**Background**

Day clinics and smaller hospitals use a mobile C-arm for spine, vascular and pain work, but often have no room with a fixed imaging table. They need a mobile, powered X-ray imaging table that staff can wheel in, make stand firm and adjust with a patient on it. We sell hospital equipment through dealers. It is an upper-middle product: cost counts, but after image quality and safety.

**Goals**

- Carry a 227 kg patient, centred on the top's length. Patients 1.9 m tall lie fully on it, and may sit on its edge anywhere to get on.
- Over 1.2 m of length and 400 mm of width, no metal in the top, and at most 2.3 mm aluminium equivalent.
- Under that stretch, nothing higher than 150 mm above the floor, and 500 mm of free height with the top level and lowest.
- The top sags at most 15 mm anywhere under that patient, lying.
- Lying surface at 850 mm or lower, rising at least 250 mm within 40 s.
- Tilt at least 20° lengthwise and 15° sideways, each way.
- When set, stay put under a 500 N sideways push at either end, laden.
- Ten full lifts without mains. With all power gone, the patient can be lowered by hand.

**Constraints**

- 150 a year.
- Passes a 1,050 mm door, a 2,600 mm deep lift and 15 mm sills; at most 280 kg.
- 230 V, at most 560 W; IEC mains lead and DIN 42801 equipotential lead. Duty 2 minutes in 20.
- Indoors, wiped with disinfectant, with spilt fluids. IEC 60601-1 applies.
- We have sheet metal, machining, welding, composite and assembly shops, and regular suppliers of castings, mouldings, rubber, extrusions, gears, coatings, electronics and drives.

---

**What the patient and the C-arm ask**

The patient weighs 227 × 9.81 = 2.23 kN. The C-arm needs a long stretch with nothing beneath it, so the support must stand at one end. Two columns, each 560 mm long like the one below, would leave 2,212 − 2 × 560 = 1,092 mm between them, short of 1,200.

With one column the patient's centre lies 700 mm ahead of the pivot, a moment of 2.23 × 0.7 = 1.56 kN·m. For the top itself I allow 0.3. Someone sitting 1.7 m out brings 4.1 kN·m in all. That case sizes the structure.

**A top that rays pass through**

The bending goes into two spars at the edges, outside a 460 mm wide field. Each has 20 × 8 mm caps of pultruded carbon above and below a phenolic laminate rail and web. Between the spars lie 2 mm laminate skins on PMI foam. Carbon skins could be thinner, and so absorb less, but cost more.

Kept 32 mm thick throughout, the caps would stand 22 mm apart. By the caps alone the nose would then sink about 75 mm (1.24 N/mm × 1,500⁴ / (8 × 1.05 × 10¹⁰ N·mm²)). So a foam belly deepens the root by 53 mm and tapers away toward the nose. The caps are then 75 mm apart at the root. They are stressed most 1.22 m ahead of the pivot, where 24 mm are left: if one spar alone carried the patient seated 1.7 m out, 2,227 × 480 / (24 × 160) = 278 MPa. Estimated sag is 10 mm.

In the field, metal ends 304 mm ahead of the pivot, at the bellows' clamp strips. The nose is at 1,812 mm. Glass-fibre dowels hold the end bow.

**Lifting from a low start**

A single stage would start above the gearbox, at about 166 mm. Raised 300 mm inside plates that end at 540 mm, it would overlap them by only 74 mm. Two stages of 150 mm keep every carriage on its rail.

Size 25 profile rails take the bending. The head's carriages are 155 mm apart in two rows, so the nose load puts 4.1 / (2 × 0.155) = 13 kN on each; this size is rated above 25 kN.

A Tr 28 × 5 screw lifts the middle stage. A pinion between two racks lifts the head twice as far, so the screw carries (2 × 331 + 25 kg) × 9.81 = 6.7 kN, or about 7.4 with friction. The 34 N·m worm gearmotor gives 11 kN at a thread friction of 0.17, and 8.4 kN at 0.24. At 58 rpm the head rises 58 × 5 / 60 × 2 = 9.7 mm/s. The thread locks itself, so no brake is needed. An unloaded safety nut follows the bronze lift nut, and a switch bars lifting after 1 mm of wear.

**Two jacks for two tilts**

A gimbal with crossed 30 mm journals carries the top. One tilt jack would need 4.1 / 0.19 = 22 kN for the nose load, and roll would need a drive of its own. Two 16 kN jacks, 190 mm ahead of the pivot and 180 mm apart, tilt the top together and roll it against each other.

Their lever falls to 160 mm at the worst corner of travel, which still gives 2 × 16 × 0.16 = 5.1 kN·m. I estimate 7.2 kN on the busier jack with the patient lying. Seated 1.7 m out, with the weight 130 mm in from the edge, the patient asks 4.1 / (2 × 0.19) + 2.23 × 0.145 / 0.18 = 12.6 kN of it. Jack length runs from 387 to 599 mm, within the unit's 380 to 600.

Because the patient lies beyond the jacks, the gimbal is pulled upward. Its pillow blocks are therefore screwed down at both ends of their feet, and dowels keep them in line.

**Low base, firm feet**

The base is a T: a wide rear, a 140 × 70 × 5 mm beam and a narrow foot, with covers no higher than 128 mm along the open stretch. The front pads carry about 2.4 kN with the patient lying, and 4.2 kN with the patient seated 1.7 m out. That bends the beam by 4.2 × 0.783 = 3.3 kN·m at the gussets, or about 70 MPa.

Braking only the castors' wheels would not do: they trail the swivel by 20 mm, so the table could still shift as the forks turn. Instead four 2.5 kN screw jacks put rubber pads on the floor and lift the castors 3 mm. Raised, the pads clear the floor by 18 mm.

**Power, stop and moving leads**

A 500 W medical supply and two 12 V, 7 Ah batteries can each move the table. One 31 s lift at 16 A takes 0.14 Ah. The contactor and motor bridges need an enable signal from a second switch under each key, as well as the processor. The stop button cuts the contactor's coil without software.

Jack cables hang in loops beside the column. The earth lead crosses the gimbal with 220 mm free between two clips. No wire runs inside the top.

**Making 150 a year**

This volume pays for jigs and forming moulds, but hardly for casting dies.

- Frame and head: laser-cut S355 and box section, welded, then drilled and milled where position matters.
- Column plates: laser-cut steel and aluminium. Each rail groove has one locating shoulder, and picked shims close the stacks, so small errors of width do not matter.
- Base covers: vacuum-formed ABS, with 3 to 4° of draft.
- Column sleeves: rolled and welded aluminium.
- Top: routed laminate and foam. The skins are cut flat and sprung cold onto the foam.
- Keypad shell: printed in nylon powder.

Rails, jacks, gearmotor, castors, carbon strip, supply and bellows are bought.

**Assembly and service**

The column is built on the bench, lowered onto the coated frame, shimmed and bolted. Electrics, jacks, covers, gimbal and top follow. The bellows is then zipped round the head, and the keypad comes last. For service the beam cover comes off by two screws. With four more out and the cord unplugged, the base halves slide off sideways. The control board comes out through the rear doors.

**Check against the brief**

- 227 kg lying: met by the drives, with 7.4 of 8.4 kN on the lift nut and 7.2 of 16 kN on a jack. The strength of gimbal, welds and top must still be worked out with the safety factors of IEC 60601-1; load test to follow.
- Sitting on the edge: missed near the nose. The jacks hold, with 12.6 of 16 kN in use, or 10.8 + 2.23 × 0.275 / 0.18 = 14.2 kN with the weight right over the edge, but the patient is outside the pads there. Weight right over the edge, 1.7 m out, tips with 2.23 × 0.27 = 0.6 kN·m, about all that the table's own weight holds. Patients must get on nearer the column. This is the price of a narrow foot. So the front pads must move outward and forward until a patient can sit on any edge, the nose included; how far must be worked out, clear of the tilted top, and the foot grows heavier.
- Patient length: met, 2,212 mm.
- Metal-free field: met, 1,440 × 460 mm before the nose narrows. Absorption to be tested; estimate 1.3 to 1.8 mm.
- Space below: met, 131 mm high on the pads and 580 mm free, over the front 1.2 m. The keypad's cord hangs just behind that stretch.
- Sag: to be tested; the 10 mm leaves out core shear.
- Height: met, 769 to 1,069 mm on the pads, in 31 s.
- Tilt: met, 25° higher up, and 20° without roll from 1,880 × (sin 20° − sin 18°) = 62 mm of lift on, where the surface, at 831 mm, is still under 850. At the lowest height the free end may go down only 18°, or 16° with full roll, before it nears the floor, and up only 18° with full roll. The processor must not guard this alone, as one fault in it could trap a foot. So a second one on the control board reads height and jack lengths for itself. Once the top comes within 110 mm of floor or base, 10 mm nearer than the first allows, gates let lift and jacks do nothing but raise the top by the column. It also stops a drive whose reading does not follow. This guard is still to be tested. Does the buyer need 20° with full roll, that low?
- Roll: met, 18°.
- Sideways push: to be tested; estimate 840 N at the bow.
- Ten lifts on battery: to be tested. They take 1.4 Ah, or 2.1 with lowering at up to 8 A, but at 16 A a 7 Ah battery gives only about half its rating.
- Lowering by hand: met, but slow, at 750 turns of a key for the full stroke. A tilted top must be levelled first, as its low end could meet the floor before the patient is down. So each tilt jack's motor has a hexagon for the key, at 6 turns a millimetre, and the bellows has a zip on both sides, as one gives access to one jack only. From 25° nose down each jack has 495 − 413 = 82 mm to go, or 490 turns. At an efficiency of 64 / 190 = 0.34 they ask 7,200 / (6 × 2π × 0.34) = 560 N·mm. Staff wind the two alternately, a little at a time, since 82 mm on one alone would roll the top about 28°, past its 18°.
- Door and lift: met, 944 mm wide and 2,278 mm long.
- Sills: missed if square-edged. The raised pads clear them by 3 mm, but to climb 15 mm a 75 mm wheel needs a push of 30 / 22.5 = 1.3 times its load, so staff must lay a ramp. Will the buyer accept one supplied with the table?
- Mass: to be checked with the larger foot, which may add 30 kg. Without it, 230 kg by estimate and nearer 250 by adding up the pieces. With it, that makes 280 kg, the whole limit, so the frame or the column's steel side plates must be lightened.
- 560 W: not shown yet. The supply gives 27.6 V × 18 A = 497 W, so its maker must confirm at least 89 % efficiency, and that this output includes the battery charging. Both standard connectors are fitted.
- Duty, spills, IEC 60601-1, and disinfectant on the ABS covers and the bellows: to be tested.
- Cost: not costed.

**Open points**

Not yet in the model that follows:

- Needed before release: larger foot, lighter frame or side plates.
- Waiting for the buyer: ramp, low tilt with full roll.

design.py (build123d, millimetres) builds the pieces and their assembly, and ends with product, the parts list, where each made piece names the folder of its shop programs. Its other words: bodies: what moves as one, the first standing still; joins: how the copies of a body hold; joints: a tree, each at 0 in the pose drawn; stops: copies that meet at the end of a range; loops: pins that close a linkage; couples: gears, screws, belts and cables; rolls: how it runs on the floor; cables: drawn only; order: each copy with the way it comes from, and how far; show: about six seconds of the product at work; along: threaded on before the wire is fixed; slings: cloth or cord fast to two bodies; carries: the load of its use; yearly: how many are made in a year; spec: the ratings, loads, sizes and flows of such a product; drives: what moves each axis; tools: tool points with their payload; tolerances: datums, sizes and fits that matter, by piece. Part 1 of 5:

FILE: design.py
"""Mobile X-ray imaging table: two-stage lifting column, gimbal with two jacks, cantilevered sandwich top."""

import functools
import math
from typing import NamedTuple

from build123d import *


# ---- Axes and pose. Heights in the column are those of the lowered table.
STAGE_STROKE, STAGE_RISE = 150, 139  # each of the two stages
TILT, TILT_LIMIT = 17, 25
ROLL, ROLL_LIMIT = 16, 18
PIVOT_Z = 659
PAYLOAD_KG, PAYLOAD_X = 227, 700

# ---- Covers. An outline is a band round circles (x, y, radius), taken counter-clockwise.
SKIRT_Z, SHELL_WALL, SHELL_DRAFT, SHELL_COVE = 20, 3, 4, 4
RIM_SLOPE = 4  # all seams of the column rise toward the rear
COLUMN_HALF, COLUMN_FRONT, COLUMN_CROWN, COLUMN_FLAT = 191, 271, 1200, 60
REAR_CORNER, FRONT_CORNER = (-182, 98, 88), (219, 136, 45)
PLINTH_Z, PLINTH_GROW, PLINTH_DRAFT, PLINTH_EDGE = 144, 8, 3, 7
WING_TIPS = [(-125, 360, 112), (-195, 370, 100)]
WING_COVE, WING_ROOT = 40, (110, 193, 50)
WING_X, WING_CROWN_Z, WING_CROWN, WING_EDGE = -150, 154, 3800, 38
BEAM_COVER_Z, BEAM_COVER_EDGE, BEAM_COVER_START = 128, 30, 281
BEAM_COVER_HALVES = [(200, 94), (1060, 109)]
FOOT_SCREW_Y, FOOT_SCREW_Z = 10, 110
COVER_TAB, COVER_TAB_TOP = (40, 20, 5), 4.5  # behind the two screws in the foot
TAP_RELIEF_R = 4  # notches in the foot plate, where the tap runs out behind the tab
FOOT_TIP, FOOT_NECK, FOOT_FRONT, FOOT_CROWN, FOOT_EDGE = (1098, 143, 76), (935, 45, 40), 1180, 1500, 14
TONGUE_END, TONGUE_PLAY = 312, 0.6
OPENING = [(250, 148), (120, 148), (120, 167), (-211, 167), (-211, 148), (-236, 148), (-236, 124), (-256, 124)]
OPENING_RADIUS = 6
SERVICE_WINDOW, SERVICE_WINDOW_R, HALF_GAP = (104, 78), 5, 1.5
SEAM_SEAL_T, SLEEVE_SEAL, SLEEVE_SEAL_SQUEEZE, SLEEVE_SEAL_END = 2.4, (9, 6), 1.5, -70  # foam tapes that keep spills off the electrics
GASKET_T, DOOR_GAP = 1, 0.7
CORD_Y, CORD_Z, CORD_HOLE = 130, 90, 18  # the plug of the keypad's cord goes through the cover into a socket on the frame
SLEEVE_T, SLEEVE_GAP = 2, 9  # the 7 between the sleeves lets no finger in
LOWER_COVER_SEAT, LOWER_COVER_TOP = PLINTH_Z + 0.5, 395
UPPER_COVER_BOTTOM, UPPER_COVER_TOP = 169, 503  # lowered, it leaves a finger's room over the base
DOOR_Z, DOOR_R = 297, 6  # with the table lowered, the lower door comes out through the upper doorway
DOOR_SIZES, DOORWAYS, DOOR_PITCHES = [(178, 186), (194, 216)], [(172, 158), (184, 190)], [(100, 174), (150, 204)]  # lower, upper
CLINCH_HOLE = 5.4  # for an M4 clinch nut
FLANGE_Z, FLANGE_T, FLANGE_WIDTH, EAR_WIDTH, EAR_XS = 445, 5, 16, 22, (-135, 60)
SPACER_XS, SPACER_Z = (-48, 48), UPPER_COVER_BOTTOM + STAGE_STROKE - 13  # full lift bares these screws, and the lower sleeve then slides up for service
STOP_BUTTON_Y, STOP_BUTTON_Z, STOP_BUTTON_HOLE = -55, 427, 22.3
SWITCH_Y, SWITCH_CUTOUT = 55, (19.2, 12.9)
BOSS_D, BOSS_XS, BOSS_NECK, BOSS_HEAD, KEYHOLE_SLIDE = 24, (420, 950), 8, (14, 3), 12
LEDGE_XS = (-222, 170)

# ---- Bellows
FOLDS, FOLD_PEAK, FOLD_DEPTH, FOLD_LAND, CLOTH = 7, 14, 40, 3, 1.4  # cloth: its 0.6 measured level across a flank
COLLAR_HEIGHT, BELLOWS_CUFF, ZIP_X, ZIP_WIDTH = 28, 2.4, 74, 16
FLANGE_SQUEEZED, STRIP_T, STRIP_INNER, STRIP_OUTER, STRIP_SCREW_LINE = 2, 2, 15, 33, 24  # the screws stand outside the folds
RIVET_HOLE = 5

# ---- Base frame
BED_Z, BED_T, FRAME_TOP, WEB_T, DECK_PLATE_T = 24, 12, 106, 10, 12
BED_TOP = BED_Z + BED_T
BED_REAR, BED_FRONT, BED_HALF, BED_WING = -255, 240, 170, 270
WEB_REAR, WEB_FRONT = -248, 235
CROSS_WEB_X, GUSSET_X = 85, 225
BEAM_W, BEAM_WALL, BEAM_R, BEAM_END = 140, 5, 10, 1130
WING_MID, WING_BAY, WING_WEB_KNEE, WING_WEB_END, BRIDGE_START = -155, 155, 316, 362, 274
REAR_CASTOR_Y, FRONT_CASTOR = 383, (1098, 141)
DUCT_Y, DUCT_Z, DUCT_D = 122, 62, 22
COLUMN_BOLTS = [(x, 72) for x in (-185, -115, -25, 35)]
WHEEL_D, WHEEL_TRAIL, CASTOR_STEM = 75, 20, 12
BATTERY, BATTERY_Y, STRAP_W, STRAP_T, STRAP_TAB = (151, 65, 94), 225, 20, 2, (40, 20)
CUSHION, CUSHION_SQUEEZED = (60, 19, 3), (WING_BAY - BATTERY[0]) / 2  # foam over each battery and at both its ends
BRACKET_W, BRACKET_T, BRACKET_TAIL, BRACKET_REACH, BRACKET_DROP, BRACKET_PITCH = 40, 2.5, 7, 25, 30, 28  # for the cord's socket, from the middle of a gusset's top
SOCKET_THREAD, SOCKET_NOSE, SOCKET_BACK, PLUG_REACH, PLUG_RISE = 14, 9, 14, 28, 28

# ---- Floor locks
# Four screw jacks hang under the castors' plates. Each runs down until its pad bears; then all lift the castors 3 off the floor, and table and patient stand on rubber.
REAR_LOCK, FRONT_LOCK = (-200, 304), (1018, 112)
PAD_D, PAD_H, PAD_LIFT, LOCK_STROKE = 40, 12, 18, 25  # the last 4 of the stroke are for a hollow in the floor
LOCK_HEAD, LOCK_TUBE, LOCK_MOTOR, LOCK_MOTOR_Z = (52, 51), (36, 24), (36, 76), 75  # diameter and length of each
LOCK_ROD, LOCK_PCD, LOCK_TAP, MOTOR_HOLE = 20, 36, 10, 39
RELEASE_KEY, RELEASE_HOLE = 5, 16  # a hexagon key, put through a plugged hole, winds a lock or the lift by hand; the jacks' hexagons are reached through the bellows' zips

# ---- Guides: size 25 profile rails with flanged ball blocks
RAIL_W, RAIL_H, RAIL_LENGTH, RAIL_PITCH, RAIL_END = 23, 22, 400, 60, 20
GUIDE_H, BLOCK_W, BLOCK_LENGTH, BLOCK_FLANGE, BLOCK_HOLES = 36, 70, 84, 14, (57, 45)
# Each guide is screwed down against the front shoulder of its groove, which sets it parallel. Retaining compound fills the room behind it, so that both walls take its side loads.
RAIL_SEAT, BLOCK_SEAT, SEAT_ROOM, SEAT_CORNER = 5, 5, 0.4, 10  # the HG25 shoulder heights
INNER_RAIL_Z, OUTER_RAIL_Z = 158, 138
HEAD_BLOCK_ZS, FIXED_BLOCK_ZS = (208, 363), (332, 494)
BLOCK_PAD, BLOCK_PAD_Z = (90, 235, 12), sum(HEAD_BLOCK_ZS) / 2
SHIM_T = 1  # each closed stack across the column has a shim a side, picked in steps of 0.05 to the measured gap

# ---- Column
TUBE_X, TUBE_Y, TUBE_WALL, TUBE_R, TUBE_BOTTOM = 150, 100, 8, 16, 166
STAGE_T, STAGE_REAR, STAGE_FRONT, STAGE_BOTTOM, TOWER_HALF = 20, -160, 74, 138, 42
INNER_RAIL_Y = TUBE_Y / 2 + BLOCK_PAD[2] - BLOCK_SEAT + GUIDE_H
STAGE_Y = INNER_RAIL_Y - RAIL_SEAT
OUTER_RAIL_Y = STAGE_Y + STAGE_T - RAIL_SEAT
SIDE_T, SIDE_FRONT, SIDE_SHOULDER, SIDE_TOP = 15, 60, 436, 540
SIDE_Y = OUTER_RAIL_Y + GUIDE_H - BLOCK_SEAT
SIDE_FACE = SIDE_Y + SIDE_T
WEB_Y, WALL_HALF, NUT_PLATE_END = SIDE_FACE + SHIM_T, SIDE_Y - SHIM_T, STAGE_Y - SHIM_T
WALL_T, WALL_SCREW_ZS, WALL_TONGUE = 20, (130, 270, 410), 30
DOG_X, DOG_Z, DOG = -110, 200, (56, 30, 20)
STOP_PIN_D, STOP_PIN_LENGTH, STOP_PIN_X = 16, 32, -94
SENSOR_X, SENSOR_LENGTH, SENSOR_GAP, SENSOR_LEAD = -128, 30, 1, 4  # it switches so far before the stop

# ---- Stroke doubler: a pinion between two racks
MODULE, TEETH, FACE_WIDTH, BACKLASH = 3, 20, 30, 0.2
PITCH_R, TOOTH_PITCH = MODULE * TEETH / 2, MODULE * math.pi
RACK_H, RACK_ENDS, RACK_GAPS, RACK_SCREWS, RACK_DOWELS = 30, (-200, 49), range(-18, 3), (-187, 36), (-130, -20)
PINION_X, PINION_Z = -TUBE_X / 2 - (RACK_H - MODULE) - PITCH_R, 365
WALL_X = PINION_X - PITCH_R - (RACK_H - MODULE)
WALL_BACK = WALL_X - WALL_T

# ---- Lift screw Tr 28 x 5 (ISO 2904) and its drive
SCREW_D, SCREW_LEAD, SCREW_TOP, SHANK_D, SHANK_TOP, RELIEF = 28, 5, 350, 25, 112, (22, 10)
CREST_CLEARANCE = 0.25  # at the roots of screw and nuts, whose threads are drawn at the nominal size
KEY, KEY_Z, KEY_SEAT, KEYWAY_W = (8, 7, 40), 82, 4, 7.97  # DIN 6885 A, in a P9 keyway
BEARING_BORE, BEARING_D, BEARING_H, BEARING_Z = 17, 40, 13.25, 32  # tapered roller bearing 30203
HOUSING_D, HOUSING_SPIGOT, HOUSING_FLANGE = 72, 56, 10
END_WASHER, END_RECESS, END_FLOAT = (9, 28, 3), (29, 4), 0.25  # ISO 7094; it keeps the screw in its bearing when the table is lifted by its top
CONE_FACE, CONE_PLAY, BEARING_SPACER, CLAMP_GAP = 1.25, 0.02, (17.1, 22), 0.5  # the cone slides on, and the end screw clamps it to the shoulder through washer and spacer
GEARBOX_TOP, WORM_Y, MOTOR_D, MOTOR_END = 118, 40, 76, -215
HOLLOW_SHAFT = (40, BED_TOP + HOUSING_FLANGE + 2, GEARBOX_TOP)  # diameter, from, to
MOTOR_Z = (HOLLOW_SHAFT[1] + GEARBOX_TOP) / 2
GEARBOX_BOLTS = [(x, y) for x in (-30, 30) for y in (-64, 88)]
NUT_PLATE_HALF, NUT_PLATE_T, NUT_PLATE_SCREW, NUT_PLATE_DOWEL = 60, 20, 46, 24
NUT_D, NUT_LENGTH, NUT_FLANGE_D, NUT_FLANGE, NUT_PCD = 52, 68, 88, 16, 68
NUT_FLOAT, NUT_SHOULDER, NUT_END_PLAY, NIPPLE_Z = 1, (8, 10), 0.1, 52  # the nut hangs on shoulder screws, and finds the screw's axis by itself
SAFETY_D, SAFETY_LENGTH, WEAR_GAP = 44, 20, 2
SAFETY_HEX, SAFETY_PIN_Z = 41, 11  # whichever way the threads start, one of the six flats sets the gap within 0.4
SAFETY_NECK = (33, 5)  # a 45 degree cone rises from it, and holds the wear switch's plunger in
WEAR_SWITCH_Z, WEAR_SWITCH_FACE, WEAR_SWITCH_SEAT, WEAR_BALL = 7, 23, 43, 4  # the seat is a flat for its lock nut

# ---- Gimbal and jacks
JOURNAL, BUSH_D, BUSH_FLANGE_D, BUSH_FLANGE, RUNNING, PRESS_FIT = 30, 36, 42, 3, 0.06, 0.06
PILLOW_AXIS, PILLOW_R, PILLOW_W, PILLOW_FOOT, PILLOW_BOLT = 60, 30, 30, (116, 20), 45
PILLOW_DOWEL, PILLOW_DOWEL_X = (8, 20), 22
DOWEL_POSITION = 0.02  # the zone for the dowel holes of pillow blocks and racks, and of what they stand on
GIMBAL, ROLL_PIN_D, ROLL_PIN_SEAT, END_PLAY = (78, 58, 56), 26, 22, 0.2
TILT_PILLOW_Y = GIMBAL[1] / 2 + END_PLAY + BUSH_FLANGE
ROLL_PILLOW_X = GIMBAL[0] / 2 + END_PLAY + BUSH_FLANGE
HEAD_PLATE, HEAD_PLATE_TAP = (166, 132, 23), 17.25  # the pillow screws stand over the tube's wall, so their holes end in the plate
TUBE_TOP = PIVOT_Z - PILLOW_AXIS - HEAD_PLATE[2]
JACK_X, JACK_Y, JACK_CLOSED, JACK_STROKE = 190, 90, 380, 220
JACK_PIN, JACK_BALL, JACK_EYE, JACK_ROD, JACK_TUBE_TOP, JACK_MOTOR_X = 20, 38, 26, 36, 340, -64
JACK_TUBE, JACK_GEARBOX, JACK_MOTOR = 58, (68, 34, 94), (64, 130)  # the gearbox: across, from, to
CLEVIS_BASE, CLEVIS_AXIS, CLEVIS_GAP, CLEVIS_R, CLEVIS_BOLT = (90, 64, 12), 40, 40, 18, 34
M10_SINK = (18, 11)
SHELF_Z, SHELF = 124, (104, 256, 20)
SHELF_TOP = SHELF_Z + SHELF[2]
ARM_Y, ARM_TOP = 20, 410
SADDLE_REAR, SADDLE_FRONT, SADDLE_HALF, SADDLE_T, SADDLE_R = -215, 240, 156, 20, 16
TOP_BOLTS = [(x, y) for x in (-195, -60, 75, 210) for y in (-138, 138)]

# ---- Top. z = 0 is its rim, x = 0 lies over the pivot.
TOP_HALF, TOP_T, TOP_EDGE = 275, 32, 12
ROOT_X, RAIL_START, RAIL_STOP, NOSE_X = -400, -70, 1748, 1812
SKIN_T, SKIN_HALF, CORE_HALF = 2, 250, 230
DISH_R, DISH_ANGLE, DISH_FLAT, DISH_BLEND = 1000, 7, 10, 800
ROOT_BAR_W, TIP_BAR_W, NOSE_CORNER, NOSE_R = 40, 8, (1757, 168, 26), 500
LOOP_OUTLINE = [(ROOT_X, TOP_HALF, 40), (-364, 428, 36), (-118, 428, 36), (-98, TOP_HALF, 14)]
LOOP_WINDOW = [(-342, TOP_HALF), (-132, TOP_HALF), (-147, 397), (-330, 397)]
LOOP_WINDOW_R = 14
BOW_DROOP, BOW_T, BOW_Z, BOW_REACH, BOW_GRIP, BOW_R = 20, 26, -14.5, 137, 27, 640
BOW_CORNER, BOW_WINDOW_HALF, BOW_WINDOW_R = (66, 226, 30), 198, 22
DOWEL_D, DOWEL_LENGTH, DOWEL_IN_BOW, DOWEL_YS = 8, 50, 18, (238, 256)
KEEL_REAR, KEEL_FRONT, KEEL_REAR_R, KEEL_T = -310, 310, 130, 53  # solid only over the column
KEEL_FLOOR, SEAT_PLAY_ROUND, SEAT_LEAD = 10, 0.5, 1.5
BELLY_KNEE, BELLY_END, BELLY_BEND, BELLY_WEB_END = 340, 1250, 1000, 1280
SPAR_W, CAP_T = SKIN_HALF - CORE_HALF, 8  # each rail and its web lie between two caps of carbon
RAIL_REBATE = SKIN_T + CAP_T
INSERT_BAR = (445, 30, 15)
TOP_OVER_PIVOT = PILLOW_AXIS + SADDLE_T + KEEL_FLOOR + TOP_T

# ---- Keypad
KEYPAD_X, KEYPAD_SLOPE, KEYPAD_H, KEYPAD_EDGE, KEYPAD_ROOF = 464, 15, 26, 5, 4
KEYPAD_BACK, KEYPAD_CORNER, KEYPAD_DEPTH, KEYPAD_R = (138, -16, 13), (110, -73, 16), 108, 300
LEDGE, JAW, CLAMP_SCREW_X, CLAMP_SCREW_Y = (320, 25, 6), (64, 24, 9), 80, 16
SPINE_POCKET, SPINE_PITCH, SPINE_POCKETS = (35, 11, 14), 40, 6  # between ribs, open toward the key board
FACE_T, FACE_MARGIN, FACE_BACK = 1.5, 12, -22
KEY_D, KEYS_Y = 13, -55
KEYS = [(x, y) for y in (15, -15) for x in (-54, -18, 18, 54)]
MAT, MAT_WEB, MAT_POCKET = (132, 56, 3.5), 1.2, 19
BEAD_R, BEAD_W, BEAD_H = 10.8, 1.6, 0.6  # a ring round each key, which the board's screws squeeze against the roof
KEY_SWITCHES = [(x, y + s * 3.1) for x, y in KEYS for s in (-1, 1)]  # two under each key
KEY_BOARD, KEY_BOARD_SCREWS = (160, 56), [(x, y) for y in (15, -15) for x in (-72, -36, 0, 36, 72)]
LAMPS, LAMP_WINDOW = [(-75, y) for y in (7, 0, -7)], 3.5  # locked, power, battery; they shine through the smoked face
LID_T, LID_GLAND, GLAND_HOLE = 3, (102, -50), 12.2
LID_SCREWS = [(s * x, y) for s in (-1, 1) for x, y in ((124, -30), (90, -30), (94, -78))] + [(0, -94)]
KEYPAD_WALL, LID_PLAY, LID_BOSS, LID_SEAT, LID_GASKET_T, LID_GAP = 3, 0.3, 9, (4.5, 3), 2, 1.4  # the lid stops on its bosses, with the gasket squeezed to the gap
BOARD_T = 1.6

# ---- Electrics on the back of the column
BOARD, BOARD_Z, BOARD_SPACER = (200, 130), 310, 8
BOARD_SCREWS = [(x, y) for x in (-80, 0, 80) for y in (-59, 59)]
CHARGER, CHARGER_AT, CHARGER_PITCH, CHARGER_TAB = (160, 100, 31), (0, 182), 100, 12  # its screws and terminals lie in the doorway, and it comes out after the board
CONTACTOR_AT, FUSE_AT = (108, 108), (-110, 108)
PANEL_W, PANEL_H, PANEL_T, PANEL_FOOT, PANEL_SCREW_X = 170, 76, 2, 56, -243
PANEL_NUTS = [(y, z) for y in (-72, 72) for z in (18, 64)]
INLET_AT, INLET_CUTOUT, STUD_AT = (18, 40), (47.5, 28), (-32, 18)  # IEC 60320 C14
HAND_DRIVE_AT = (-WORM_Y, MOTOR_Z - BED_TOP)  # in line with the lift motor's shaft
INLET_DEPTH, INLET_TERMINALS = 26, [(-16, -4), (-2, -4), (-9, 4)]  # live, neutral, earth
BOOT, BOOT_WALL, BOOT_START = (44.9, 26.4, 23), 3, 8  # inside, unstretched
DRAW_WIRE_AT, DRAW_WIRE_PITCH = (160, -112), 66
EARTH_SCREWS, HEAD_EARTH_Z, SLEEVE_EARTH, FLANGE_EARTH = [(-222, -30), (-228, 100)], 500, (88, 180), (EAR_XS[1], 178)
LUG_T, LUG_BARREL, LUG_LENGTH = 0.8, 4.5, 15
BOND_D, BOND_TURN, BOND_LEG = 3, 45, 20  # the earth lead across the gimbal turns into a clip at each end, and runs straight on into its loop
BOND_CLIP_PITCH, BOND_CLIP_OFFSET, BOND_CLIP_W, BOND_CLIP_WALL = 36, 9, 10, 1  # the pitch: from the earth screw to the clip's
SOCKETS = {  # on the control board: x, y, height
    "far jack": (-66, -48, 13), "lift": (-22, -48, 16), "power": (22, -48, 16), "near jack": (66, -48, 13), "control": (44, -56, 10),
    "contactor": (-86, 9, 10), "keypad": (-86, 22, 7), "low limit": (-86, 33, 7), "high limit": (-86, 44, 7), "stop": (15, 50, 7), "height": (86, 28, 6), "wear": (86, 44, 7),
    "rear far lock": (-86, -4, 7), "rear near lock": (86, -4, 7), "front near lock": (86, 12, 7), "front far lock": (54, 55, 7)}
KEY_SOCKET = (60, 0)

UP, DOWN = (0, 0, 1), (0, 0, -1)
ON_BASE, UNDER = (Align.CENTER, Align.CENTER, Align.MIN), (Align.CENTER, Align.CENTER, Align.MAX)
PITCHES = {3: 0.5, 4: 0.7, 5: 0.8, 6: 1, 8: 1.25, 10: 1.5, 12: 1.75, 16: 2}
SIDES = (-1, 1)  # near, far


def tan(degrees):
    return math.tan(math.radians(degrees))


def polar(radius, degrees, centre=(0, 0)):
    return (centre[0] + radius * math.cos(math.radians(degrees)), centre[1] + radius * math.sin(math.radians(degrees)))


def facing(point, way):
    """A place whose z axis points that way."""
    return Plane(point, z_dir=way).location


class Holes(NamedTuple):
    """Like holes that enter at the points, along one direction or a list of them. kind: drill, ream or tap; counterbore: (diameter, depth)."""
    points: list
    along: tuple
    d: float
    depth: float
    kind: str = "drill"
    blind: bool = False
    counterbore: tuple = None
    fine: float = None

    @property
    def pitch(self):
        return self.fine or PITCHES[self.d]

    @property
    def ways(self):
        return [Vector(way) for way in (self.along if isinstance(self.along, list) else [self.along] * len(self.points))]


def face_holes(points, thickness, d, kind="drill", **more):
    """Holes through a plate that lies on z = 0."""
    return Holes([(x, y, thickness) for x, y in points], DOWN, d, thickness, kind, **more)


def drill(table):
    """Cuts the holes of a table from the part that is being built."""
    for holes in table:
        with Locations(*[facing(p, -way) for p, way in zip(holes.points, holes.ways)]):
            Cylinder(holes.d / 2, holes.depth, align=UNDER, mode=Mode.SUBTRACT)
            if holes.kind == "tap" and holes.blind:
                Cylinder((holes.d - holes.pitch) / 2, holes.depth + 3 * holes.pitch, align=UNDER, mode=Mode.SUBTRACT)
            if holes.counterbore:
                Cylinder(holes.counterbore[0] / 2, holes.counterbore[1], align=UNDER, mode=Mode.SUBTRACT)


def band(circles, grow=0):
    """The arcs of a band round the circles: (centre, radius, first angle, last angle) of each."""
    normals = []
    for (ax, ay, ar), (bx, by, br) in zip(circles, circles[1:] + circles[:1]):
        normals.append(math.degrees(math.atan2(by - ay, bx - ax) - math.acos((ar - br) / math.hypot(bx - ax, by - ay))))
    return [((x, y), r + grow, normals[k - 1], normals[k - 1] + (normals[k] - normals[k - 1]) % 360) for k, (x, y, r) in enumerate(circles)]


def band_face(circles, grow=0, place=lambda p: p):
    arcs = [[Vector(place(polar(r, angle, centre))) for angle in (a, (a + b) / 2, b)] for centre, r, a, b in band(circles, grow)]
    return Face(Wire([edge for arc, after in zip(arcs, arcs[1:] + arcs[:1]) for edge in (Edge.make_three_point_arc(*arc), Edge.make_line(arc[2], after[0]))]))


def both_sides(far, front=()):
    """Circles of the far side, from front to rear, with their mirror images and those on the middle line in front."""
    return [(x, -y, r) for x, y, r in reversed(far)] + list(front) + list(far)


def rounded_outline(corners):
    """A polygon of (x, y) or (x, y, corner radius)."""
    with BuildSketch() as outline:
        with BuildLine():
            Polyline(*[c[:2] for c in corners], close=True)
        make_face()
        for x, y, radius in (c for c in corners if len(c) == 3):
            fillet(outline.vertices().sort_by_distance((x, y, 0))[0], radius)
    return outline.sketch


def mirrored_in_y(corners):
    return list(corners) + [(c[0], -c[1], *c[2:]) for c in reversed(corners)]


def mirrored_in_x(corners):
    return list(corners) + [(-c[0], *c[1:]) for c in reversed(corners)]


def rim_plane(height):
    return Plane((0, 0, height), x_dir=(1, 0, -tan(RIM_SLOPE)), z_dir=(tan(RIM_SLOPE), 0, 1))


def rim_z(height, x):
    return height - x * tan(RIM_SLOPE)


COLUMN_PLAN = both_sides(
    [FRONT_CORNER, (COLUMN_FLAT, COLUMN_HALF - COLUMN_CROWN, COLUMN_CROWN), (-COLUMN_FLAT, COLUMN_HALF - COLUMN_CROWN, COLUMN_CROWN), REAR_CORNER],
    [(COLUMN_FRONT - COLUMN_CROWN, 0, COLUMN_CROWN)])
COLUMN_REAR = REAR_CORNER[0] - REAR_CORNER[2]
RIM_NORMAL = rim_plane(0).z_dir


def on_flat(index, grow, share=0.5):
    """A point on the flat that follows that arc of the column's plan, and the flat's outward direction."""
    arcs = band(COLUMN_PLAN, grow)
    (centre, r, _, angle), (after, r_after, _, _) = arcs[index], arcs[(index + 1) % len(arcs)]
    a, b = Vector(polar(r, angle, centre)), Vector(polar(r_after, angle, after))
    return a + (b - a) * share, Vector(polar(1, angle))


# Frames of the moving bodies
MIDDLE = Pos(0, 0, STAGE_RISE)
HEAD = Pos(0, 0, 2 * STAGE_RISE)
PIVOT = HEAD * Pos(0, 0, PIVOT_Z)
TILTED = PIVOT * Rot(0, TILT, 0)
ROLLED = TILTED * Rot(ROLL, 0, 0)
TOP = ROLLED * Pos(0, 0, TOP_OVER_PIVOT)


# ======== Covers
MOULD_FOOT = SKIRT_Z - 12  # the forming tools reach below the trimmed rim
MOULD_GROW = SKIRT_Z - MOULD_FOOT


@functools.cache
def wing_body(inset):
    grow, (x, y, r) = MOULD_GROW * tan(SHELL_DRAFT) - inset, WING_ROOT
    front, tip_y = WING_TIPS[0][0] + WING_TIPS[0][2] + grow, WING_TIPS[0][1] - 60
    with BuildSketch() as plan:
        add(band_face(both_sides(WING_TIPS), grow))
        add(rounded_outline(mirrored_in_y([(x + grow, y + grow, r + grow), (front, y + grow, WING_COVE - grow), (front, tip_y), (WING_X, tip_y)])))
    with BuildPart() as wings:
        extrude(Pos(0, 0, MOULD_FOOT) * plan.sketch, 180, dir=UP, taper=SHELL_DRAFT)
        with Locations(Pos(WING_X, 0, WING_CROWN_Z) * Rot(0, RIM_SLOPE, 0) * Pos(0, 0, -WING_CROWN) * Rot(0, 90, 0)):
            Cylinder(WING_CROWN - inset, 800, mode=Mode.INTERSECT)
        fillet(wings.faces().sort_by(Axis.Z)[-1].edges(), WING_EDGE - inset)
    return wings.part


@functools.cache
def plinth_body(inset):
    with BuildPart() as plinth:
        extrude(Pos(0, 0, MOULD_FOOT) * band_face(COLUMN_PLAN, PLINTH_GROW + MOULD_GROW * tan(PLINTH_DRAFT) - inset), 180, taper=PLINTH_DRAFT)
        split(bisect_by=rim_plane(PLINTH_Z).offset(-inset), keep=Keep.BOTTOM)
        fillet(plinth.faces().sort_by(Axis.Z)[-1].edges(), PLINTH_EDGE - inset)
    return plinth.part


@functools.cache
def beam_body(inset, start, end):
    with BuildPart() as beam:
        outline = rounded_outline(mirrored_in_y([(x, half + MOULD_GROW * tan(SHELL_DRAFT) - inset) for x, half in BEAM_COVER_HALVES]))
        extrude(Pos(0, 0, MOULD_FOOT) * outline, BEAM_COVER_Z - inset - MOULD_FOOT, dir=UP)
        draft([f for f in beam.faces() if abs(f.normal_at().Y) > 0.9], Plane.XY.offset(MOULD_FOOT), SHELL_DRAFT)
        fillet(beam.faces().sort_by(Axis.Z)[-1].edges().sort_by(SortBy.LENGTH)[-2:], BEAM_COVER_EDGE - inset)
        split(bisect_by=Plane.YZ.offset(start), keep=Keep.TOP)
        split(bisect_by=Plane.YZ.offset(end), keep=Keep.BOTTOM)
    return beam.part


FOOT_PLAN = both_sides([FOOT_TIP, FOOT_NECK], [(FOOT_FRONT - FOOT_CROWN, 0, FOOT_CROWN)])


@functools.cache
def foot_body(inset):
    with BuildPart() as foot:
        extrude(Pos(0, 0, MOULD_FOOT) * band_face(FOOT_PLAN, MOULD_GROW * tan(SHELL_DRAFT) - inset), BEAM_COVER_Z - inset - MOULD_FOOT, taper=SHELL_DRAFT)
        fillet(foot.faces().sort_by(Axis.Z)[-1].edges(), FOOT_EDGE - inset)
    return foot.part


def base_cover_body(inset, past=0):
    """Wings, plinth, and the tongue that the beam cover laps over."""
    with BuildPart() as body:
        add(plinth_body(inset))
        for lobe in (wing_body(inset), beam_body(inset + SHELL_WALL + TONGUE_PLAY, 220, TONGUE_END + past)):
            add(lobe)
            fillet([e for e in body.edges(Select.NEW) if e.center().Z > MOULD_FOOT + 1], SHELL_COVE + inset)
    return body.part


def beam_cover_body(inset, past=0):
    with BuildPart() as body:
        add(beam_body(inset, BEAM_COVER_START - past, 1040))
        add(foot_body(inset))
    return body.part


_point, _out = on_flat(4, PLINTH_GROW - (CORD_Z - SKIRT_Z) * tan(PLINTH_DRAFT))
CORD_ENTRY, CORD_OUT = Vector(_point.X - (CORD_Y - _point.Y) * _out.Y / _out.X, CORD_Y, CORD_Z), (_out + Vector(0, 0, tan(PLINTH_DRAFT))).normalized()
PANEL_X = WING_TIPS[1][0] - WING_TIPS[1][2] + SHELL_WALL + (BED_TOP - SKIRT_Z) * tan(SHELL_DRAFT)
PANEL, PANEL_LEAN = Pos(PANEL_X, 0, BED_TOP), Rot(0, SHELL_DRAFT, 0) * Plane((0, 0, 0), x_dir=(0, -1, 0), z_dir=(-1, 0, 0)).location
PANEL_FACE = PANEL * PANEL_LEAN  # it lies against the cover's rear wall
PANEL_OUT = Plane(PANEL_FACE).z_dir


REAR_RELEASES = [PANEL_FACE * Pos(-s * REAR_LOCK[1], LOCK_MOTOR_Z - BED_TOP, SHELL_WALL) for s in SIDES]


def base_cover_holes(side):
    """Two in the ledge that hold it while it is routed, two for its screws, one to its floor lock, and on the far side one for the cord's plug."""
    return [Holes([Vector(x, side * (WEB_Y + WEB_T / 2), rim_z(PLINTH_Z, x)) for x in LEDGE_XS], -RIM_NORMAL, 5.5, SHELL_WALL + 1),
            Holes([(PANEL_FACE * Pos(x, y, SHELL_WALL + 1)).position for x, y in PANEL_NUTS if x * side < 0], -PANEL_OUT, 5, SHELL_WALL + 2),
            Holes([REAR_RELEASES[side > 0].position + PANEL_OUT], -PANEL_OUT, RELEASE_HOLE, SHELL_WALL + 2),
            *[Holes([CORD_ENTRY + CORD_OUT], -CORD_OUT, CORD_HOLE, SHELL_WALL + 2)] * (side > 0)]


def opening_outline():
    return rounded_outline(mirrored_in_y([(x, y, OPENING_RADIUS) for x, y in OPENING]))


def service_window():
    """In the rear wall, across and up; open at the bottom."""
    width, height = SERVICE_WINDOW
    return rounded_outline(mirrored_in_x([(width / 2, 0), (width / 2, SKIRT_Z + height, SERVICE_WINDOW_R)]))


@functools.cache
def base_shell():
    with BuildPart() as cover:
        add(base_cover_body(0))
        add(base_cover_body(SHELL_WALL, 5), mode=Mode.SUBTRACT)
        split(bisect_by=Plane.XY.offset(SKIRT_Z), keep=Keep.TOP)
        extrude(Pos(0, 0, 100) * opening_outline(), 100, dir=UP, mode=Mode.SUBTRACT)
        extrude(Plane.YZ.offset(COLUMN_REAR) * service_window(), 40, dir=(-1, 0, 0), mode=Mode.SUBTRACT)
    return cover.part


def base_cover_half(side):
    """With the cord unplugged it slides off sideways, from under the column's sleeve. The parting line is"""
    with BuildPart() as half:
        add(base_shell())
        split(bisect_by=Plane((0, side * HALF_GAP / 2, 0), z_dir=(0, side, 0)), keep=Keep.TOP)
        drill(base_cover_holes(side))
    return half.part


def make_near_base_cover():
    return base_cover_half(-1)


def make_far_base_cover():
    return base_cover_half(1)


def seam_seal(end):
    """Stuck on the far half's edge, and squeezed by the near half"""
    with BuildPart() as seal:
        add(base_shell())
        with Locations((end * COLUMN_FRONT, 0, 0)):
            Box(COLUMN_FRONT, SEAM_SEAL_T, 2 * PLINTH_Z, align=ON_BASE, mode=Mode.INTERSECT)
    return seal.part


def make_rear_seam_seal():
    return seam_seal(-1)


def make_front_seam_seal():
    return seam_seal(1)


def front_release(side):
    """On the foot's flank, facing outward, where the key of a front lock passes the wall."""
    centre, r, _, angle = band(FOOT_PLAN, -SHELL_WALL / 2 - (LOCK_MOTOR_Z - SKIRT_Z) * tan(SHELL_DRAFT))[3]
    (x, y), (out_x, out_y) = polar(r, angle, centre), polar(1, angle)
    return facing((FRONT_LOCK[0], side * (y + (x - FRONT_LOCK[0]) * out_x / out_y), LOCK_MOTOR_Z), (out_x, side * out_y, tan(SHELL_DRAFT))) * Pos(0, 0, SHELL_WALL / 2)


FOOT_FACE = Plane((FOOT_FRONT - (FOOT_SCREW_Z - SKIRT_Z) * tan(SHELL_DRAFT), 0, FOOT_SCREW_Z), x_dir=(0, 1, 0), z_dir=(1, 0, tan(SHELL_DRAFT)))
FOOT_SCREWS = [(s * FOOT_SCREW_Y, 0) for s in SIDES]
FRONT_RELEASES = [Plane(front_release(s)) for s in SIDES]
BEAM_COVER_HOLES = [Holes([FOOT_FACE.from_local_coords((*p, 1)) for p in FOOT_SCREWS], -FOOT_FACE.z_dir, 4.5, SHELL_WALL + 2),
                    Holes([p.origin + p.z_dir for p in FRONT_RELEASES], [-p.z_dir for p in FRONT_RELEASES], RELEASE_HOLE, SHELL_WALL + 2)]


def make_beam_cover():
    """With the two screws of its foot out, it slides forward and lifts off; the base cover halves then come off the batteries and fuses."""
    with BuildPart() as cover:
        add(beam_cover_body(0))
        add(beam_cover_body(SHELL_WALL, 5), mode=Mode.SUBTRACT)
        split(bisect_by=Plane.XY.offset(SKIRT_Z), keep=Keep.TOP)
        drill(BEAM_COVER_HOLES)
    return cover.part


BOSS_H, BOSS_GRIP = BEAM_COVER_Z - SHELL_WALL - FRAME_TOP, BEAM_WALL + 0.5


def make_cover_boss():
    """Stands on the beam, with its head in a keyhole."""
    neck, head, end = BOSS_NECK / 2, BOSS_HEAD[0] / 2, -BOSS_GRIP - BOSS_HEAD[1]
    with BuildPart() as boss:
        revolve(turned([(0, end), (head - 1, end), (head, end + 1), (head, -BOSS_GRIP), (neck, -BOSS_GRIP), (neck, 0), (BOSS_D / 2, 0), (BOSS_D / 2, BOSS_H), (0, BOSS_H)]), Axis.Z)
    return boss.part


SPACERS = [(x, rim_z(SPACER_Z, x)) for x in SPACER_XS]
SPACER_POINTS = [(x, s * COLUMN_HALF, z) for s in SIDES for x, z in SPACERS]
DOOR_SCREWS = [[(a * across / 2, b * up / 2) for a in SIDES for b in SIDES] for across, up in DOOR_PITCHES]
DOOR_PLANES = [Plane((COLUMN_REAR - grow, 0, DOOR_Z), x_dir=(0, -1, 0), z_dir=(-1, 0, 0)) for grow in (0, SLEEVE_GAP)]
DOOR_NUT_HOLES = [Holes([plane.from_local_coords(p) for p in screws], (1, 0, 0), CLINCH_HOLE, SLEEVE_T) for plane, screws in zip(DOOR_PLANES, DOOR_SCREWS)]
LOWER_COVER_HOLES = [Holes([*SPACER_POINTS, (COLUMN_REAR, *SLEEVE_EARTH)], [(0, -p[1] / COLUMN_HALF, 0) for p in SPACER_POINTS] + [(1, 0, 0)], 5.5, SLEEVE_T), DOOR_NUT_HOLES[0]]
RIVET_SEATS = [(p + Vector(0, 0, rim_z(UPPER_COVER_TOP - COLLAR_HEIGHT / 2, p.X)), out)
               for p, out in (on_flat(k, SLEEVE_GAP, share) for k, shares in enumerate([[0.5], [0.1, 0.9], [0.5], [0.5], [0.5], [0.5], [0.1, 0.9], [0.5], [0.05, 0.35, 0.65, 0.95]]) for share in shares)]
STOP_BUTTON_AT = (COLUMN_REAR - SLEEVE_GAP, STOP_BUTTON_Y, STOP_BUTTON_Z)
SWITCH_PLANE = Plane((COLUMN_REAR - SLEEVE_GAP, SWITCH_Y, STOP_BUTTON_Z), x_dir=(0, -1, 0), z_dir=(-1, 0, 0))
UPPER_COVER_HOLES = [Holes([p + out for p, out in RIVET_SEATS], [-out for _, out in RIVET_SEATS], RIVET_HOLE, SLEEVE_T + 2),
                     Holes([STOP_BUTTON_AT], (1, 0, 0), STOP_BUTTON_HOLE, SLEEVE_T), DOOR_NUT_HOLES[1]]


def make_lower_column_cover():
    with BuildPart() as cover:
        extrude(band_face(COLUMN_PLAN) - band_face(COLUMN_PLAN, -SLEEVE_T), LOWER_COVER_TOP, dir=UP)
        split(bisect_by=rim_plane(LOWER_COVER_SEAT), keep=Keep.TOP)
        with BuildSketch(DOOR_PLANES[0]):
            RectangleRounded(*DOORWAYS[0], DOOR_R)
        extrude(amount=-SLEEVE_T, mode=Mode.SUBTRACT)
        drill(LOWER_COVER_HOLES)
    return cover.part


def make_sleeve_seal():
    """Stuck inside the lower sleeve's foot, round the rear, where the ledge that it presses on falls inward"""
    with BuildPart() as seal:
        extrude(band_face(COLUMN_PLAN, -SLEEVE_T) - band_face(COLUMN_PLAN, -SLEEVE_T - SLEEVE_SEAL[0]), LOWER_COVER_TOP, dir=UP)
        split(bisect_by=rim_plane(PLINTH_Z - SLEEVE_SEAL_SQUEEZE), keep=Keep.TOP)
        split(bisect_by=rim_plane(PLINTH_Z - SLEEVE_SEAL_SQUEEZE + SLEEVE_SEAL[1]), keep=Keep.BOTTOM)
        split(bisect_by=Plane.YZ.offset(SLEEVE_SEAL_END), keep=Keep.BOTTOM)
    return seal.part


def make_upper_column_cover():
    with BuildPart() as cover:
        extrude(band_face(COLUMN_PLAN, SLEEVE_GAP) - band_face(COLUMN_PLAN, SLEEVE_GAP - SLEEVE_T), UPPER_COVER_TOP + 50, dir=UP)
        split(bisect_by=rim_plane(UPPER_COVER_BOTTOM), keep=Keep.TOP)
        split(bisect_by=rim_plane(UPPER_COVER_TOP), keep=Keep.BOTTOM)
        with BuildSketch(DOOR_PLANES[1]):
            RectangleRounded(*DOORWAYS[1], DOOR_R)
        with BuildSketch(SWITCH_PLANE):
            Rectangle(*SWITCH_CUTOUT)
        extrude(amount=-SLEEVE_T, mode=Mode.SUBTRACT)
        drill(UPPER_COVER_HOLES)
    return cover.part


def rear_door(k):
    """Behind the two lie the control board and the charger"""
    with BuildPart() as door:
        with BuildSketch():
            RectangleRounded(*DOOR_SIZES[k], DOOR_R)
            with Locations(*DOOR_SCREWS[k]):
                Circle(2.5, mode=Mode.SUBTRACT)
        extrude(amount=SLEEVE_T)
    return door.part


def make_lower_door():
    return rear_door(0)


def make_upper_door():
    return rear_door(1)


def door_gasket(k):
    with BuildPart() as gasket:
        with BuildSketch():
            RectangleRounded(*DOOR_SIZES[k], DOOR_R)
            RectangleRounded(*DOORWAYS[k], DOOR_R, mode=Mode.SUBTRACT)
            with Locations(*DOOR_SCREWS[k]):
                Circle(2.5, mode=Mode.SUBTRACT)
        extrude(amount=GASKET_T)
    return gasket.part


def make_lower_door_gasket():
    return door_gasket(0)


def make_upper_door_gasket():
    return door_gasket(1)


EAR_POINTS = [(x, s * (STAGE_Y + STAGE_T / 2)) for s in SIDES for x in EAR_XS]


def make_cover_flange():
    """Welded into the upper cover; its ears lie on the shoulders of the middle stage."""
    grow = SLEEVE_GAP - SLEEVE_T
    with BuildPart() as flange:
        with BuildSketch():
            add(band_face(COLUMN_PLAN, grow))
            add(band_face(COLUMN_PLAN, grow - FLANGE_WIDTH), mode=Mode.SUBTRACT)
            with Locations(*[(x, y + math.copysign(50, y)) for x, y in EAR_POINTS]):
                RectangleRounded(EAR_WIDTH, 2 * 50 + STAGE_T, 4)
            add(band_face(COLUMN_PLAN, grow), mode=Mode.INTERSECT)
            with Locations(*EAR_POINTS):
                Circle(3.5, mode=Mode.SUBTRACT)
            with Locations(FLANGE_EARTH):
                Circle(2.75, mode=Mode.SUBTRACT)
        extrude(amount=FLANGE_T)
    return flange.part


BELLOWS_TOP = MIDDLE.inverse() * TOP * Pos(0, 0, -TOP_T - KEEL_T - SKIN_T)  # the top's underside, seen from the middle stage
STRIP_SCREWS = [tuple(on_flat(k, STRIP_SCREW_LINE, share)[0])[:2] for k, share in [*((k, 0.5) for k in range(8)), (8, 0.25), (8, 0.75)]]
STRIP_SCREWS += [polar(REAR_CORNER[2] + STRIP_SCREW_LINE, s * 135, (REAR_CORNER[0], s * REAR_CORNER[1])) for s in SIDES]


def bellows_section(share, grow, lift=0):
    """share: 0 at the cover's rim, 1 at the keel; lift."""
    def place(p):
        low, high = Vector(*p, rim_z(UPPER_COVER_TOP, p[0]) + lift), (BELLOWS_TOP * Pos(*p, lift)).position
        return low + (high - low) * share
    return band_face(COLUMN_PLAN, grow, place)


def bellows_body(out, past=0):
    """The folds, with their flanks so far out from the cloth's face; past: how far the ends run on."""
    collar = SLEEVE_GAP if out < 0 else SLEEVE_GAP + BELLOWS_CUFF + out
    sections = [bellows_section(0, collar, -COLLAR_HEIGHT - past), bellows_section(0, collar, 2)]
    for k in range(1, FOLDS + 1):
        sections.append(bellows_section((k - 0.5) / FOLDS, FOLD_PEAK - FOLD_DEPTH + out))
        lifts = (-FOLD_LAND / 2, FOLD_LAND / 2) if k < FOLDS else (-BELLOWS_CUFF, past)
        sections += [bellows_section(k / FOLDS, FOLD_PEAK + out, lift) for lift in lifts]
    with BuildPart() as body:
        loft(sections, ruled=True)
    return body.part


BELLOWS_HOLES = [Holes([p + out * 4 for p, out in RIVET_SEATS], [-out for _, out in RIVET_SEATS], RIVET_HOLE, 5)]
BELLOWS_HOLES += [Holes([(BELLOWS_TOP * Pos(x, y, 0.5)).position for x, y in STRIP_SCREWS], -Plane(BELLOWS_TOP).z_dir, 5.5, BELLOWS_CUFF + 1)]


def make_bellows():
    """Bought square: 14 like flanks of 46, which fold flat to 30 and draw out to 640; the gap that it spans runs from 41 to 515.
    A zip on each side opens it, and gives access to the jack there."""
    with BuildPart() as zip_tape:
        add(bellows_body(CLOTH / 2))
        with Locations((ZIP_X, 0, UPPER_COVER_TOP)):
            Box(ZIP_WIDTH, 4 * COLUMN_HALF, 800, mode=Mode.INTERSECT)
    with BuildPart() as bellows:
        add(bellows_body(0))
        add(zip_tape.part)
        extrude(BELLOWS_TOP * band_face(COLUMN_PLAN, STRIP_OUTER), BELLOWS_CUFF, dir=-Plane(BELLOWS_TOP).z_dir)
        add(bellows_body(-CLOTH, 5), mode=Mode.SUBTRACT)
        drill(BELLOWS_HOLES)
    return bellows.part


def make_clamp_strip():
    """Half of the frame that holds the bellows' flange to the keel; its screws squeeze the flange by a sixth."""
    with BuildPart() as strip:
        with BuildSketch():
            add(band_face(COLUMN_PLAN, STRIP_OUTER))
            add(band_face(COLUMN_PLAN, STRIP_INNER), mode=Mode.SUBTRACT)
            with Locations(*STRIP_SCREWS):
                Circle(2.75, mode=Mode.SUBTRACT)
            split(bisect_by=Plane.XZ.offset(-1), keep=Keep.BOTTOM)
        extrude(amount=STRIP_T)
    return strip.part


# ======== Top: two spars, each a rail and its web between caps of pultruded carbon, and a sandwich of phenolic laminate and foam between them
# The caps carry the bending: 227 kg lying on the front 1.8 m sink the nose 10 mm, and 500 N on the chest 4 mm.
# From the keel to the nose's 8 mm edge band, the rays meet only two skins and foam: 1.8 mm of aluminium at the deepest, 1.3 at the nose, where 2.3 is allowed.
# The skins are flat cured sheet, sprung cold onto the foam under the vacuum bag as they are bonded
DISH_DEPTH = (DISH_R + DISH_BLEND) * (1 - math.cos(math.radians(DISH_ANGLE))) + DISH_FLAT * math.sin(math.radians(DISH_ANGLE))
DISH_HALF = (DISH_R + DISH_BLEND) * math.sin(math.radians(DISH_ANGLE)) + DISH_FLAT * math.cos(math.radians(DISH_ANGLE))
DISH_CENTRE, BLEND_CENTRE = (0, DISH_R - DISH_DEPTH), (DISH_HALF, -DISH_BLEND)
CORE_T = TOP_T - 2 * SKIN_T

@functools.cache
def above_dish(depth):
    """All that lies above a face that deep under the lying surface."""
    hollow_end = polar(DISH_R + depth, DISH_ANGLE - 90, DISH_CENTRE)
    blend = [polar(DISH_BLEND - depth, 90 + a, BLEND_CENTRE) for a in (DISH_ANGLE, DISH_ANGLE / 2, 0)]
    with BuildPart() as room:
        with BuildSketch(Plane.YZ.offset(ROOT_X - 20)):
            with BuildLine():
                ThreePointArc((-hollow_end[0], hollow_end[1]), (0, -DISH_DEPTH - depth), hollow_end)
                for s in SIDES:
                    Line((s * hollow_end[0], hollow_end[1]), (s * blend[0][0], blend[0][1]))
                    ThreePointArc(*[(s * y, z) for y, z in blend])
                Polyline((DISH_HALF, -depth), (TOP_HALF, -depth), (TOP_HALF, 20), (-TOP_HALF, 20), (-TOP_HALF, -depth), (-DISH_HALF, -depth))
            make_face()
        extrude(amount=NOSE_X - ROOT_X + 40, dir=(1, 0, 0))
    return room.part


def deck_outline(start, half, inset=0):
    """The deck in plan from start to its rounded nose."""
    x, y, r = NOSE_CORNER
    with BuildSketch() as outline:
        with Locations((start, 0)):
            Rectangle(RAIL_STOP - inset - start, 2 * half, align=(Align.MIN, Align.CENTER))
        add(band_face(both_sides([NOSE_CORNER, (x - 20, y, r)], [(NOSE_X - NOSE_R, 0, NOSE_R)]), -inset))
        fillet([outline.vertices().sort_by_distance((RAIL_STOP - inset, s * (y + r - inset), 0))[0] for s in SIDES], BOW_WINDOW_HALF - y - r + inset)
    return outline.sketch


def make_upper_skin():
    with BuildPart() as skin:
        extrude(deck_outline(ROOT_X, SKIN_HALF), TOP_T, dir=DOWN)
        add(above_dish(SKIN_T), mode=Mode.INTERSECT)
        add(above_dish(0), mode=Mode.SUBTRACT)
    return skin.part


def make_root_skin():
    """Closes the deck over the keel"""
    with BuildPart() as skin:
        with BuildSketch():
            add(rounded_outline(mirrored_in_y([(KEEL_FRONT, CORE_HALF), (RAIL_START, CORE_HALF), (RAIL_START, SKIN_HALF), (ROOT_X, SKIN_HALF)])))
            with Locations(*TOP_BOLTS):
                Circle(5.5, mode=Mode.SUBTRACT)
        extrude(amount=SKIN_T)
    return skin.part


INSERT_X = (TOP_BOLTS[0][0] + TOP_BOLTS[-1][0]) / 2
INSERT_Y = TOP_BOLTS[-1][1]
CORE_START = ROOT_X + ROOT_BAR_W


def insert_outline(play=0):
    with BuildSketch() as outline:
        RectangleRounded(INSERT_BAR[0] + 2 * play, INSERT_BAR[1] + 2 * play, 7 + play)
    return outline.sketch


def make_core():
    with BuildPart() as core:
        with BuildSketch(Plane.XY.offset(SKIN_T - TOP_T)):
            add(deck_outline(CORE_START, CORE_HALF, TIP_BAR_W))
        extrude(amount=TOP_T)
        add(above_dish(SKIN_T), mode=Mode.SUBTRACT)
        for s in SIDES:
            extrude(Pos(INSERT_X, s * INSERT_Y, SKIN_T - TOP_T) * insert_outline(0.2), INSERT_BAR[2] + 0.6, dir=UP, mode=Mode.SUBTRACT)
    return core.part


INSERT_BAR_HOLES = [face_holes([(x - INSERT_X, 0) for x, y in TOP_BOLTS if y > 0], INSERT_BAR[2], 10, "tap")]


def make_insert_bar():
    with BuildPart() as bar:
        extrude(insert_outline(), INSERT_BAR[2])
        drill(INSERT_BAR_HOLES)
    return bar.part


def make_root_bar():
    with BuildPart() as bar:
        with BuildSketch(Plane.XY.offset(SKIN_T - TOP_T)):
            with Locations((ROOT_X, 0)):
                Rectangle(ROOT_BAR_W, 2 * CORE_HALF, align=(Align.MIN, Align.CENTER))
        extrude(amount=TOP_T)
        add(above_dish(SKIN_T), mode=Mode.SUBTRACT)
    return bar.part


DOWEL_BORE, DOWEL_IN_DECK = DOWEL_D + 0.1, DOWEL_LENGTH - DOWEL_IN_BOW


def make_tip_bar():
    """A narrow band that closes the foam round the nose, from skin to skin."""
    with BuildPart() as bar:
        with BuildSketch(Plane.XY.offset(-TOP_T)):
            add(deck_outline(CORE_START, CORE_HALF))
            add(deck_outline(CORE_START, CORE_HALF, TIP_BAR_W), mode=Mode.SUBTRACT)
        extrude(amount=TOP_T)
        add(above_dish(SKIN_T), mode=Mode.SUBTRACT)
    return bar.part


def rebate(start, stop, depth):
    """A seat in both faces along the inner edge of a frame piece, which lies evenly about z = 0."""
    for s in SIDES:
        with Locations(((start + stop) / 2, CORE_HALF, s * TOP_T / 2)):
            Box(stop - start + 2, 2 * SPAR_W, 2 * depth, mode=Mode.SUBTRACT)


SIDE_RAIL_HOLES = [Holes([(x, y, 0) for y in ys], (way, 0, 0), DOWEL_BORE, DOWEL_IN_DECK + 1, blind=True) for x, ys, way in ((RAIL_START, DOWEL_YS[1:], 1), (RAIL_STOP, DOWEL_YS, -1))]


def make_side_rail():
    with BuildPart() as rail:
        with Locations((RAIL_START, CORE_HALF, 0)):
            Box(RAIL_STOP - RAIL_START, TOP_HALF - CORE_HALF, TOP_T, align=(Align.MIN, Align.MIN, Align.CENTER))
        fillet(rail.edges().filter_by(Axis.X).group_by(Axis.Y)[-1], TOP_EDGE)
        rebate(RAIL_START, RAIL_STOP, RAIL_REBATE)
        drill(SIDE_RAIL_HOLES)
    return rail.part


CORNER_LOOP_HOLES = [Holes([(RAIL_START, DOWEL_YS[1], 0)], (-1, 0, 0), DOWEL_BORE, DOWEL_IN_BOW + 1, blind=True)]


def loop_outline():
    with BuildSketch() as outline:
        add(rounded_outline([(ROOT_X, CORE_HALF), *LOOP_OUTLINE, (RAIL_START, TOP_HALF), (RAIL_START, CORE_HALF)]))
        add(rounded_outline([(x, y, LOOP_WINDOW_R) for x, y in LOOP_WINDOW]), mode=Mode.SUBTRACT)
    return outline.sketch


def make_corner_loop():
    with BuildPart() as loop:
        extrude(loop_outline(), TOP_T / 2, both=True)
        rims = [e for face in loop.faces().filter_by(Axis.Z) for e in face.edges()]
        fillet([e for e in rims if e.center().Y > CORE_HALF + 1 and e.center().X < RAIL_START - 1], TOP_EDGE)
        rebate(ROOT_X, RAIL_START, SKIN_T)
        drill(CORNER_LOOP_HOLES)
    return loop.part


BOW_PLACE = Pos(RAIL_STOP, 0, BOW_Z) * Rot(0, BOW_DROOP, 0)
BOW_JOINT = Plane(BOW_PLACE.inverse() * Plane.YZ.offset(RAIL_STOP).location)
BOW_HOLES = [Holes([(BOW_PLACE.inverse() * Pos(RAIL_STOP, s * y, -TOP_T / 2)).position for s in SIDES for y in DOWEL_YS], BOW_JOINT.z_dir, DOWEL_BORE, DOWEL_IN_BOW + 1, blind=True)]
BOW_STUB = 8  # what the arms are cut back from, to their mitre


def bow_outline():
    inner_r, window_y = BOW_R - BOW_GRIP, BOW_WINDOW_HALF - BOW_WINDOW_R
    window_x = BOW_REACH - BOW_R + math.sqrt((inner_r - BOW_WINDOW_R + 1) ** 2 - window_y ** 2)
    with BuildSketch() as outline:
        add(band_face(both_sides([BOW_CORNER, (-40, TOP_HALF - 22, 30)], [(BOW_REACH - BOW_R, 0, BOW_R)])))
        add(band_face(both_sides([(window_x, window_y, BOW_WINDOW_R), (-60, window_y, BOW_WINDOW_R)], [(BOW_REACH - BOW_R, 0, inner_r)])), mode=Mode.SUBTRACT)
        split(bisect_by=Plane.YZ.offset(-BOW_STUB), keep=Keep.TOP)
    return outline.sketch


def make_bow():
    with BuildPart() as bow:
        extrude(bow_outline(), BOW_T / 2, both=True)
        fillet([e for face in bow.faces().filter_by(Axis.Z) for e in face.edges() if e.center().X > 1 - BOW_STUB], TOP_EDGE)
        split(bisect_by=BOW_JOINT, keep=Keep.TOP)
        drill(BOW_HOLES)
    return bow.part


KEEL_HOLES = [Holes([(x, y, 0) for x, y in TOP_BOLTS], DOWN, 11, KEEL_FLOOR), Holes([(x, y, -KEEL_T) for x, y in STRIP_SCREWS], UP, 5, 14, "tap", blind=True)]


def keel_outline():
    return rounded_outline(mirrored_in_y([(KEEL_FRONT, CORE_HALF), (KEEL_REAR, CORE_HALF, KEEL_REAR_R)]))


def saddle_outline(grow=0):
    return rounded_outline(mirrored_in_y([(x, SADDLE_HALF + grow, SADDLE_R + grow) for x in (SADDLE_FRONT + grow, SADDLE_REAR - grow)]))


def make_keel():
    """The root of the top, whose seat centres it on the saddle; z = 0 is bonded to the root skin."""
    with BuildPart() as keel:
        extrude(keel_outline(), KEEL_T, dir=DOWN)
        extrude(Pos(0, 0, -KEEL_FLOOR) * saddle_outline(SEAT_PLAY_ROUND), KEEL_T, dir=DOWN, mode=Mode.SUBTRACT)
        chamfer(keel.faces().sort_by(Axis.Z)[0].inner_wires()[0].edges(), SEAT_LEAD)
        drill(KEEL_HOLES)
    return keel.part


BELLY_ANGLE = math.degrees(math.atan2(KEEL_T, BELLY_END - BELLY_KNEE))


def over_belly(depth=0):
    """Seen from the side, all that lies over a line that deep under the lower skin's inner face. Heights are those of the keel."""
    shift, rear, front = depth * tan(BELLY_ANGLE / 2), KEEL_REAR - 10, NOSE_X + 10
    return rounded_outline([(rear, -KEEL_T - depth), (BELLY_KNEE + shift, -KEEL_T - depth, BELLY_BEND + depth), (BELLY_END + shift, -depth, BELLY_BEND - depth),
                            (front, -depth), (front, TOP_T), (rear, TOP_T)])


def make_belly_core():
    """A wedge of foam that deepens the top toward the column. Its thin tail runs on to the tip bar, so the lower skin is bonded all over."""
    with BuildPart() as core:
        extrude(Pos(0, 0, SKIN_T) * deck_outline(KEEL_FRONT, CORE_HALF, TIP_BAR_W), KEEL_T + SKIN_T, dir=DOWN)
        extrude(Plane.XZ * over_belly(), TOP_HALF, both=True, mode=Mode.INTERSECT)
    return core.part


def spar_section(depth, stop):
    """Under a rail's lower rebate, from the rail's start to stop, down to a line that deep."""
    with BuildSketch() as section:
        add(over_belly(depth))
        with Locations((RAIL_START, RAIL_REBATE)):
            Rectangle(stop - RAIL_START, 2 * KEEL_T, align=(Align.MIN, Align.MAX), mode=Mode.INTERSECT)
    return section.sketch


def make_belly_web():
    """Fills a rail's lower rebate, outside the field, and closes the belly's side; it laps the keel, and ends with the belly's slope."""
    with BuildPart() as web:
        extrude(Plane.XZ * spar_section(-CAP_T, BELLY_WEB_END), SPAR_W / 2, both=True)
    return web.part


def make_upper_cap():
    """Four strips, bonded on one another in a rail's upper rebate; drawn as one"""
    with BuildPart() as cap:
        with Locations((RAIL_START, 0, 0)):
            Box(RAIL_STOP - RAIL_START, SPAR_W, CAP_T, align=(Align.MIN, Align.CENTER, Align.MAX))
    return cap.part


def make_lower_cap():
    """A short strip in the rail's rebate ahead of the web, and four long ones sprung onto both, one after the other; drawn as one"""
    with BuildPart() as cap:
        extrude(Plane.XZ * (spar_section(0, RAIL_STOP) - spar_section(-CAP_T, BELLY_WEB_END)), SPAR_W / 2, both=True)
    return cap.part


def lower_skin_plan():
    with BuildSketch() as plan:
        add(keel_outline())
        add(deck_outline(RAIL_START, SKIN_HALF))
        add(saddle_outline(SEAT_PLAY_ROUND + SEAT_LEAD), mode=Mode.SUBTRACT)
        with Locations(*STRIP_SCREWS):
            Circle(2.75, mode=Mode.SUBTRACT)
    return plan.sketch
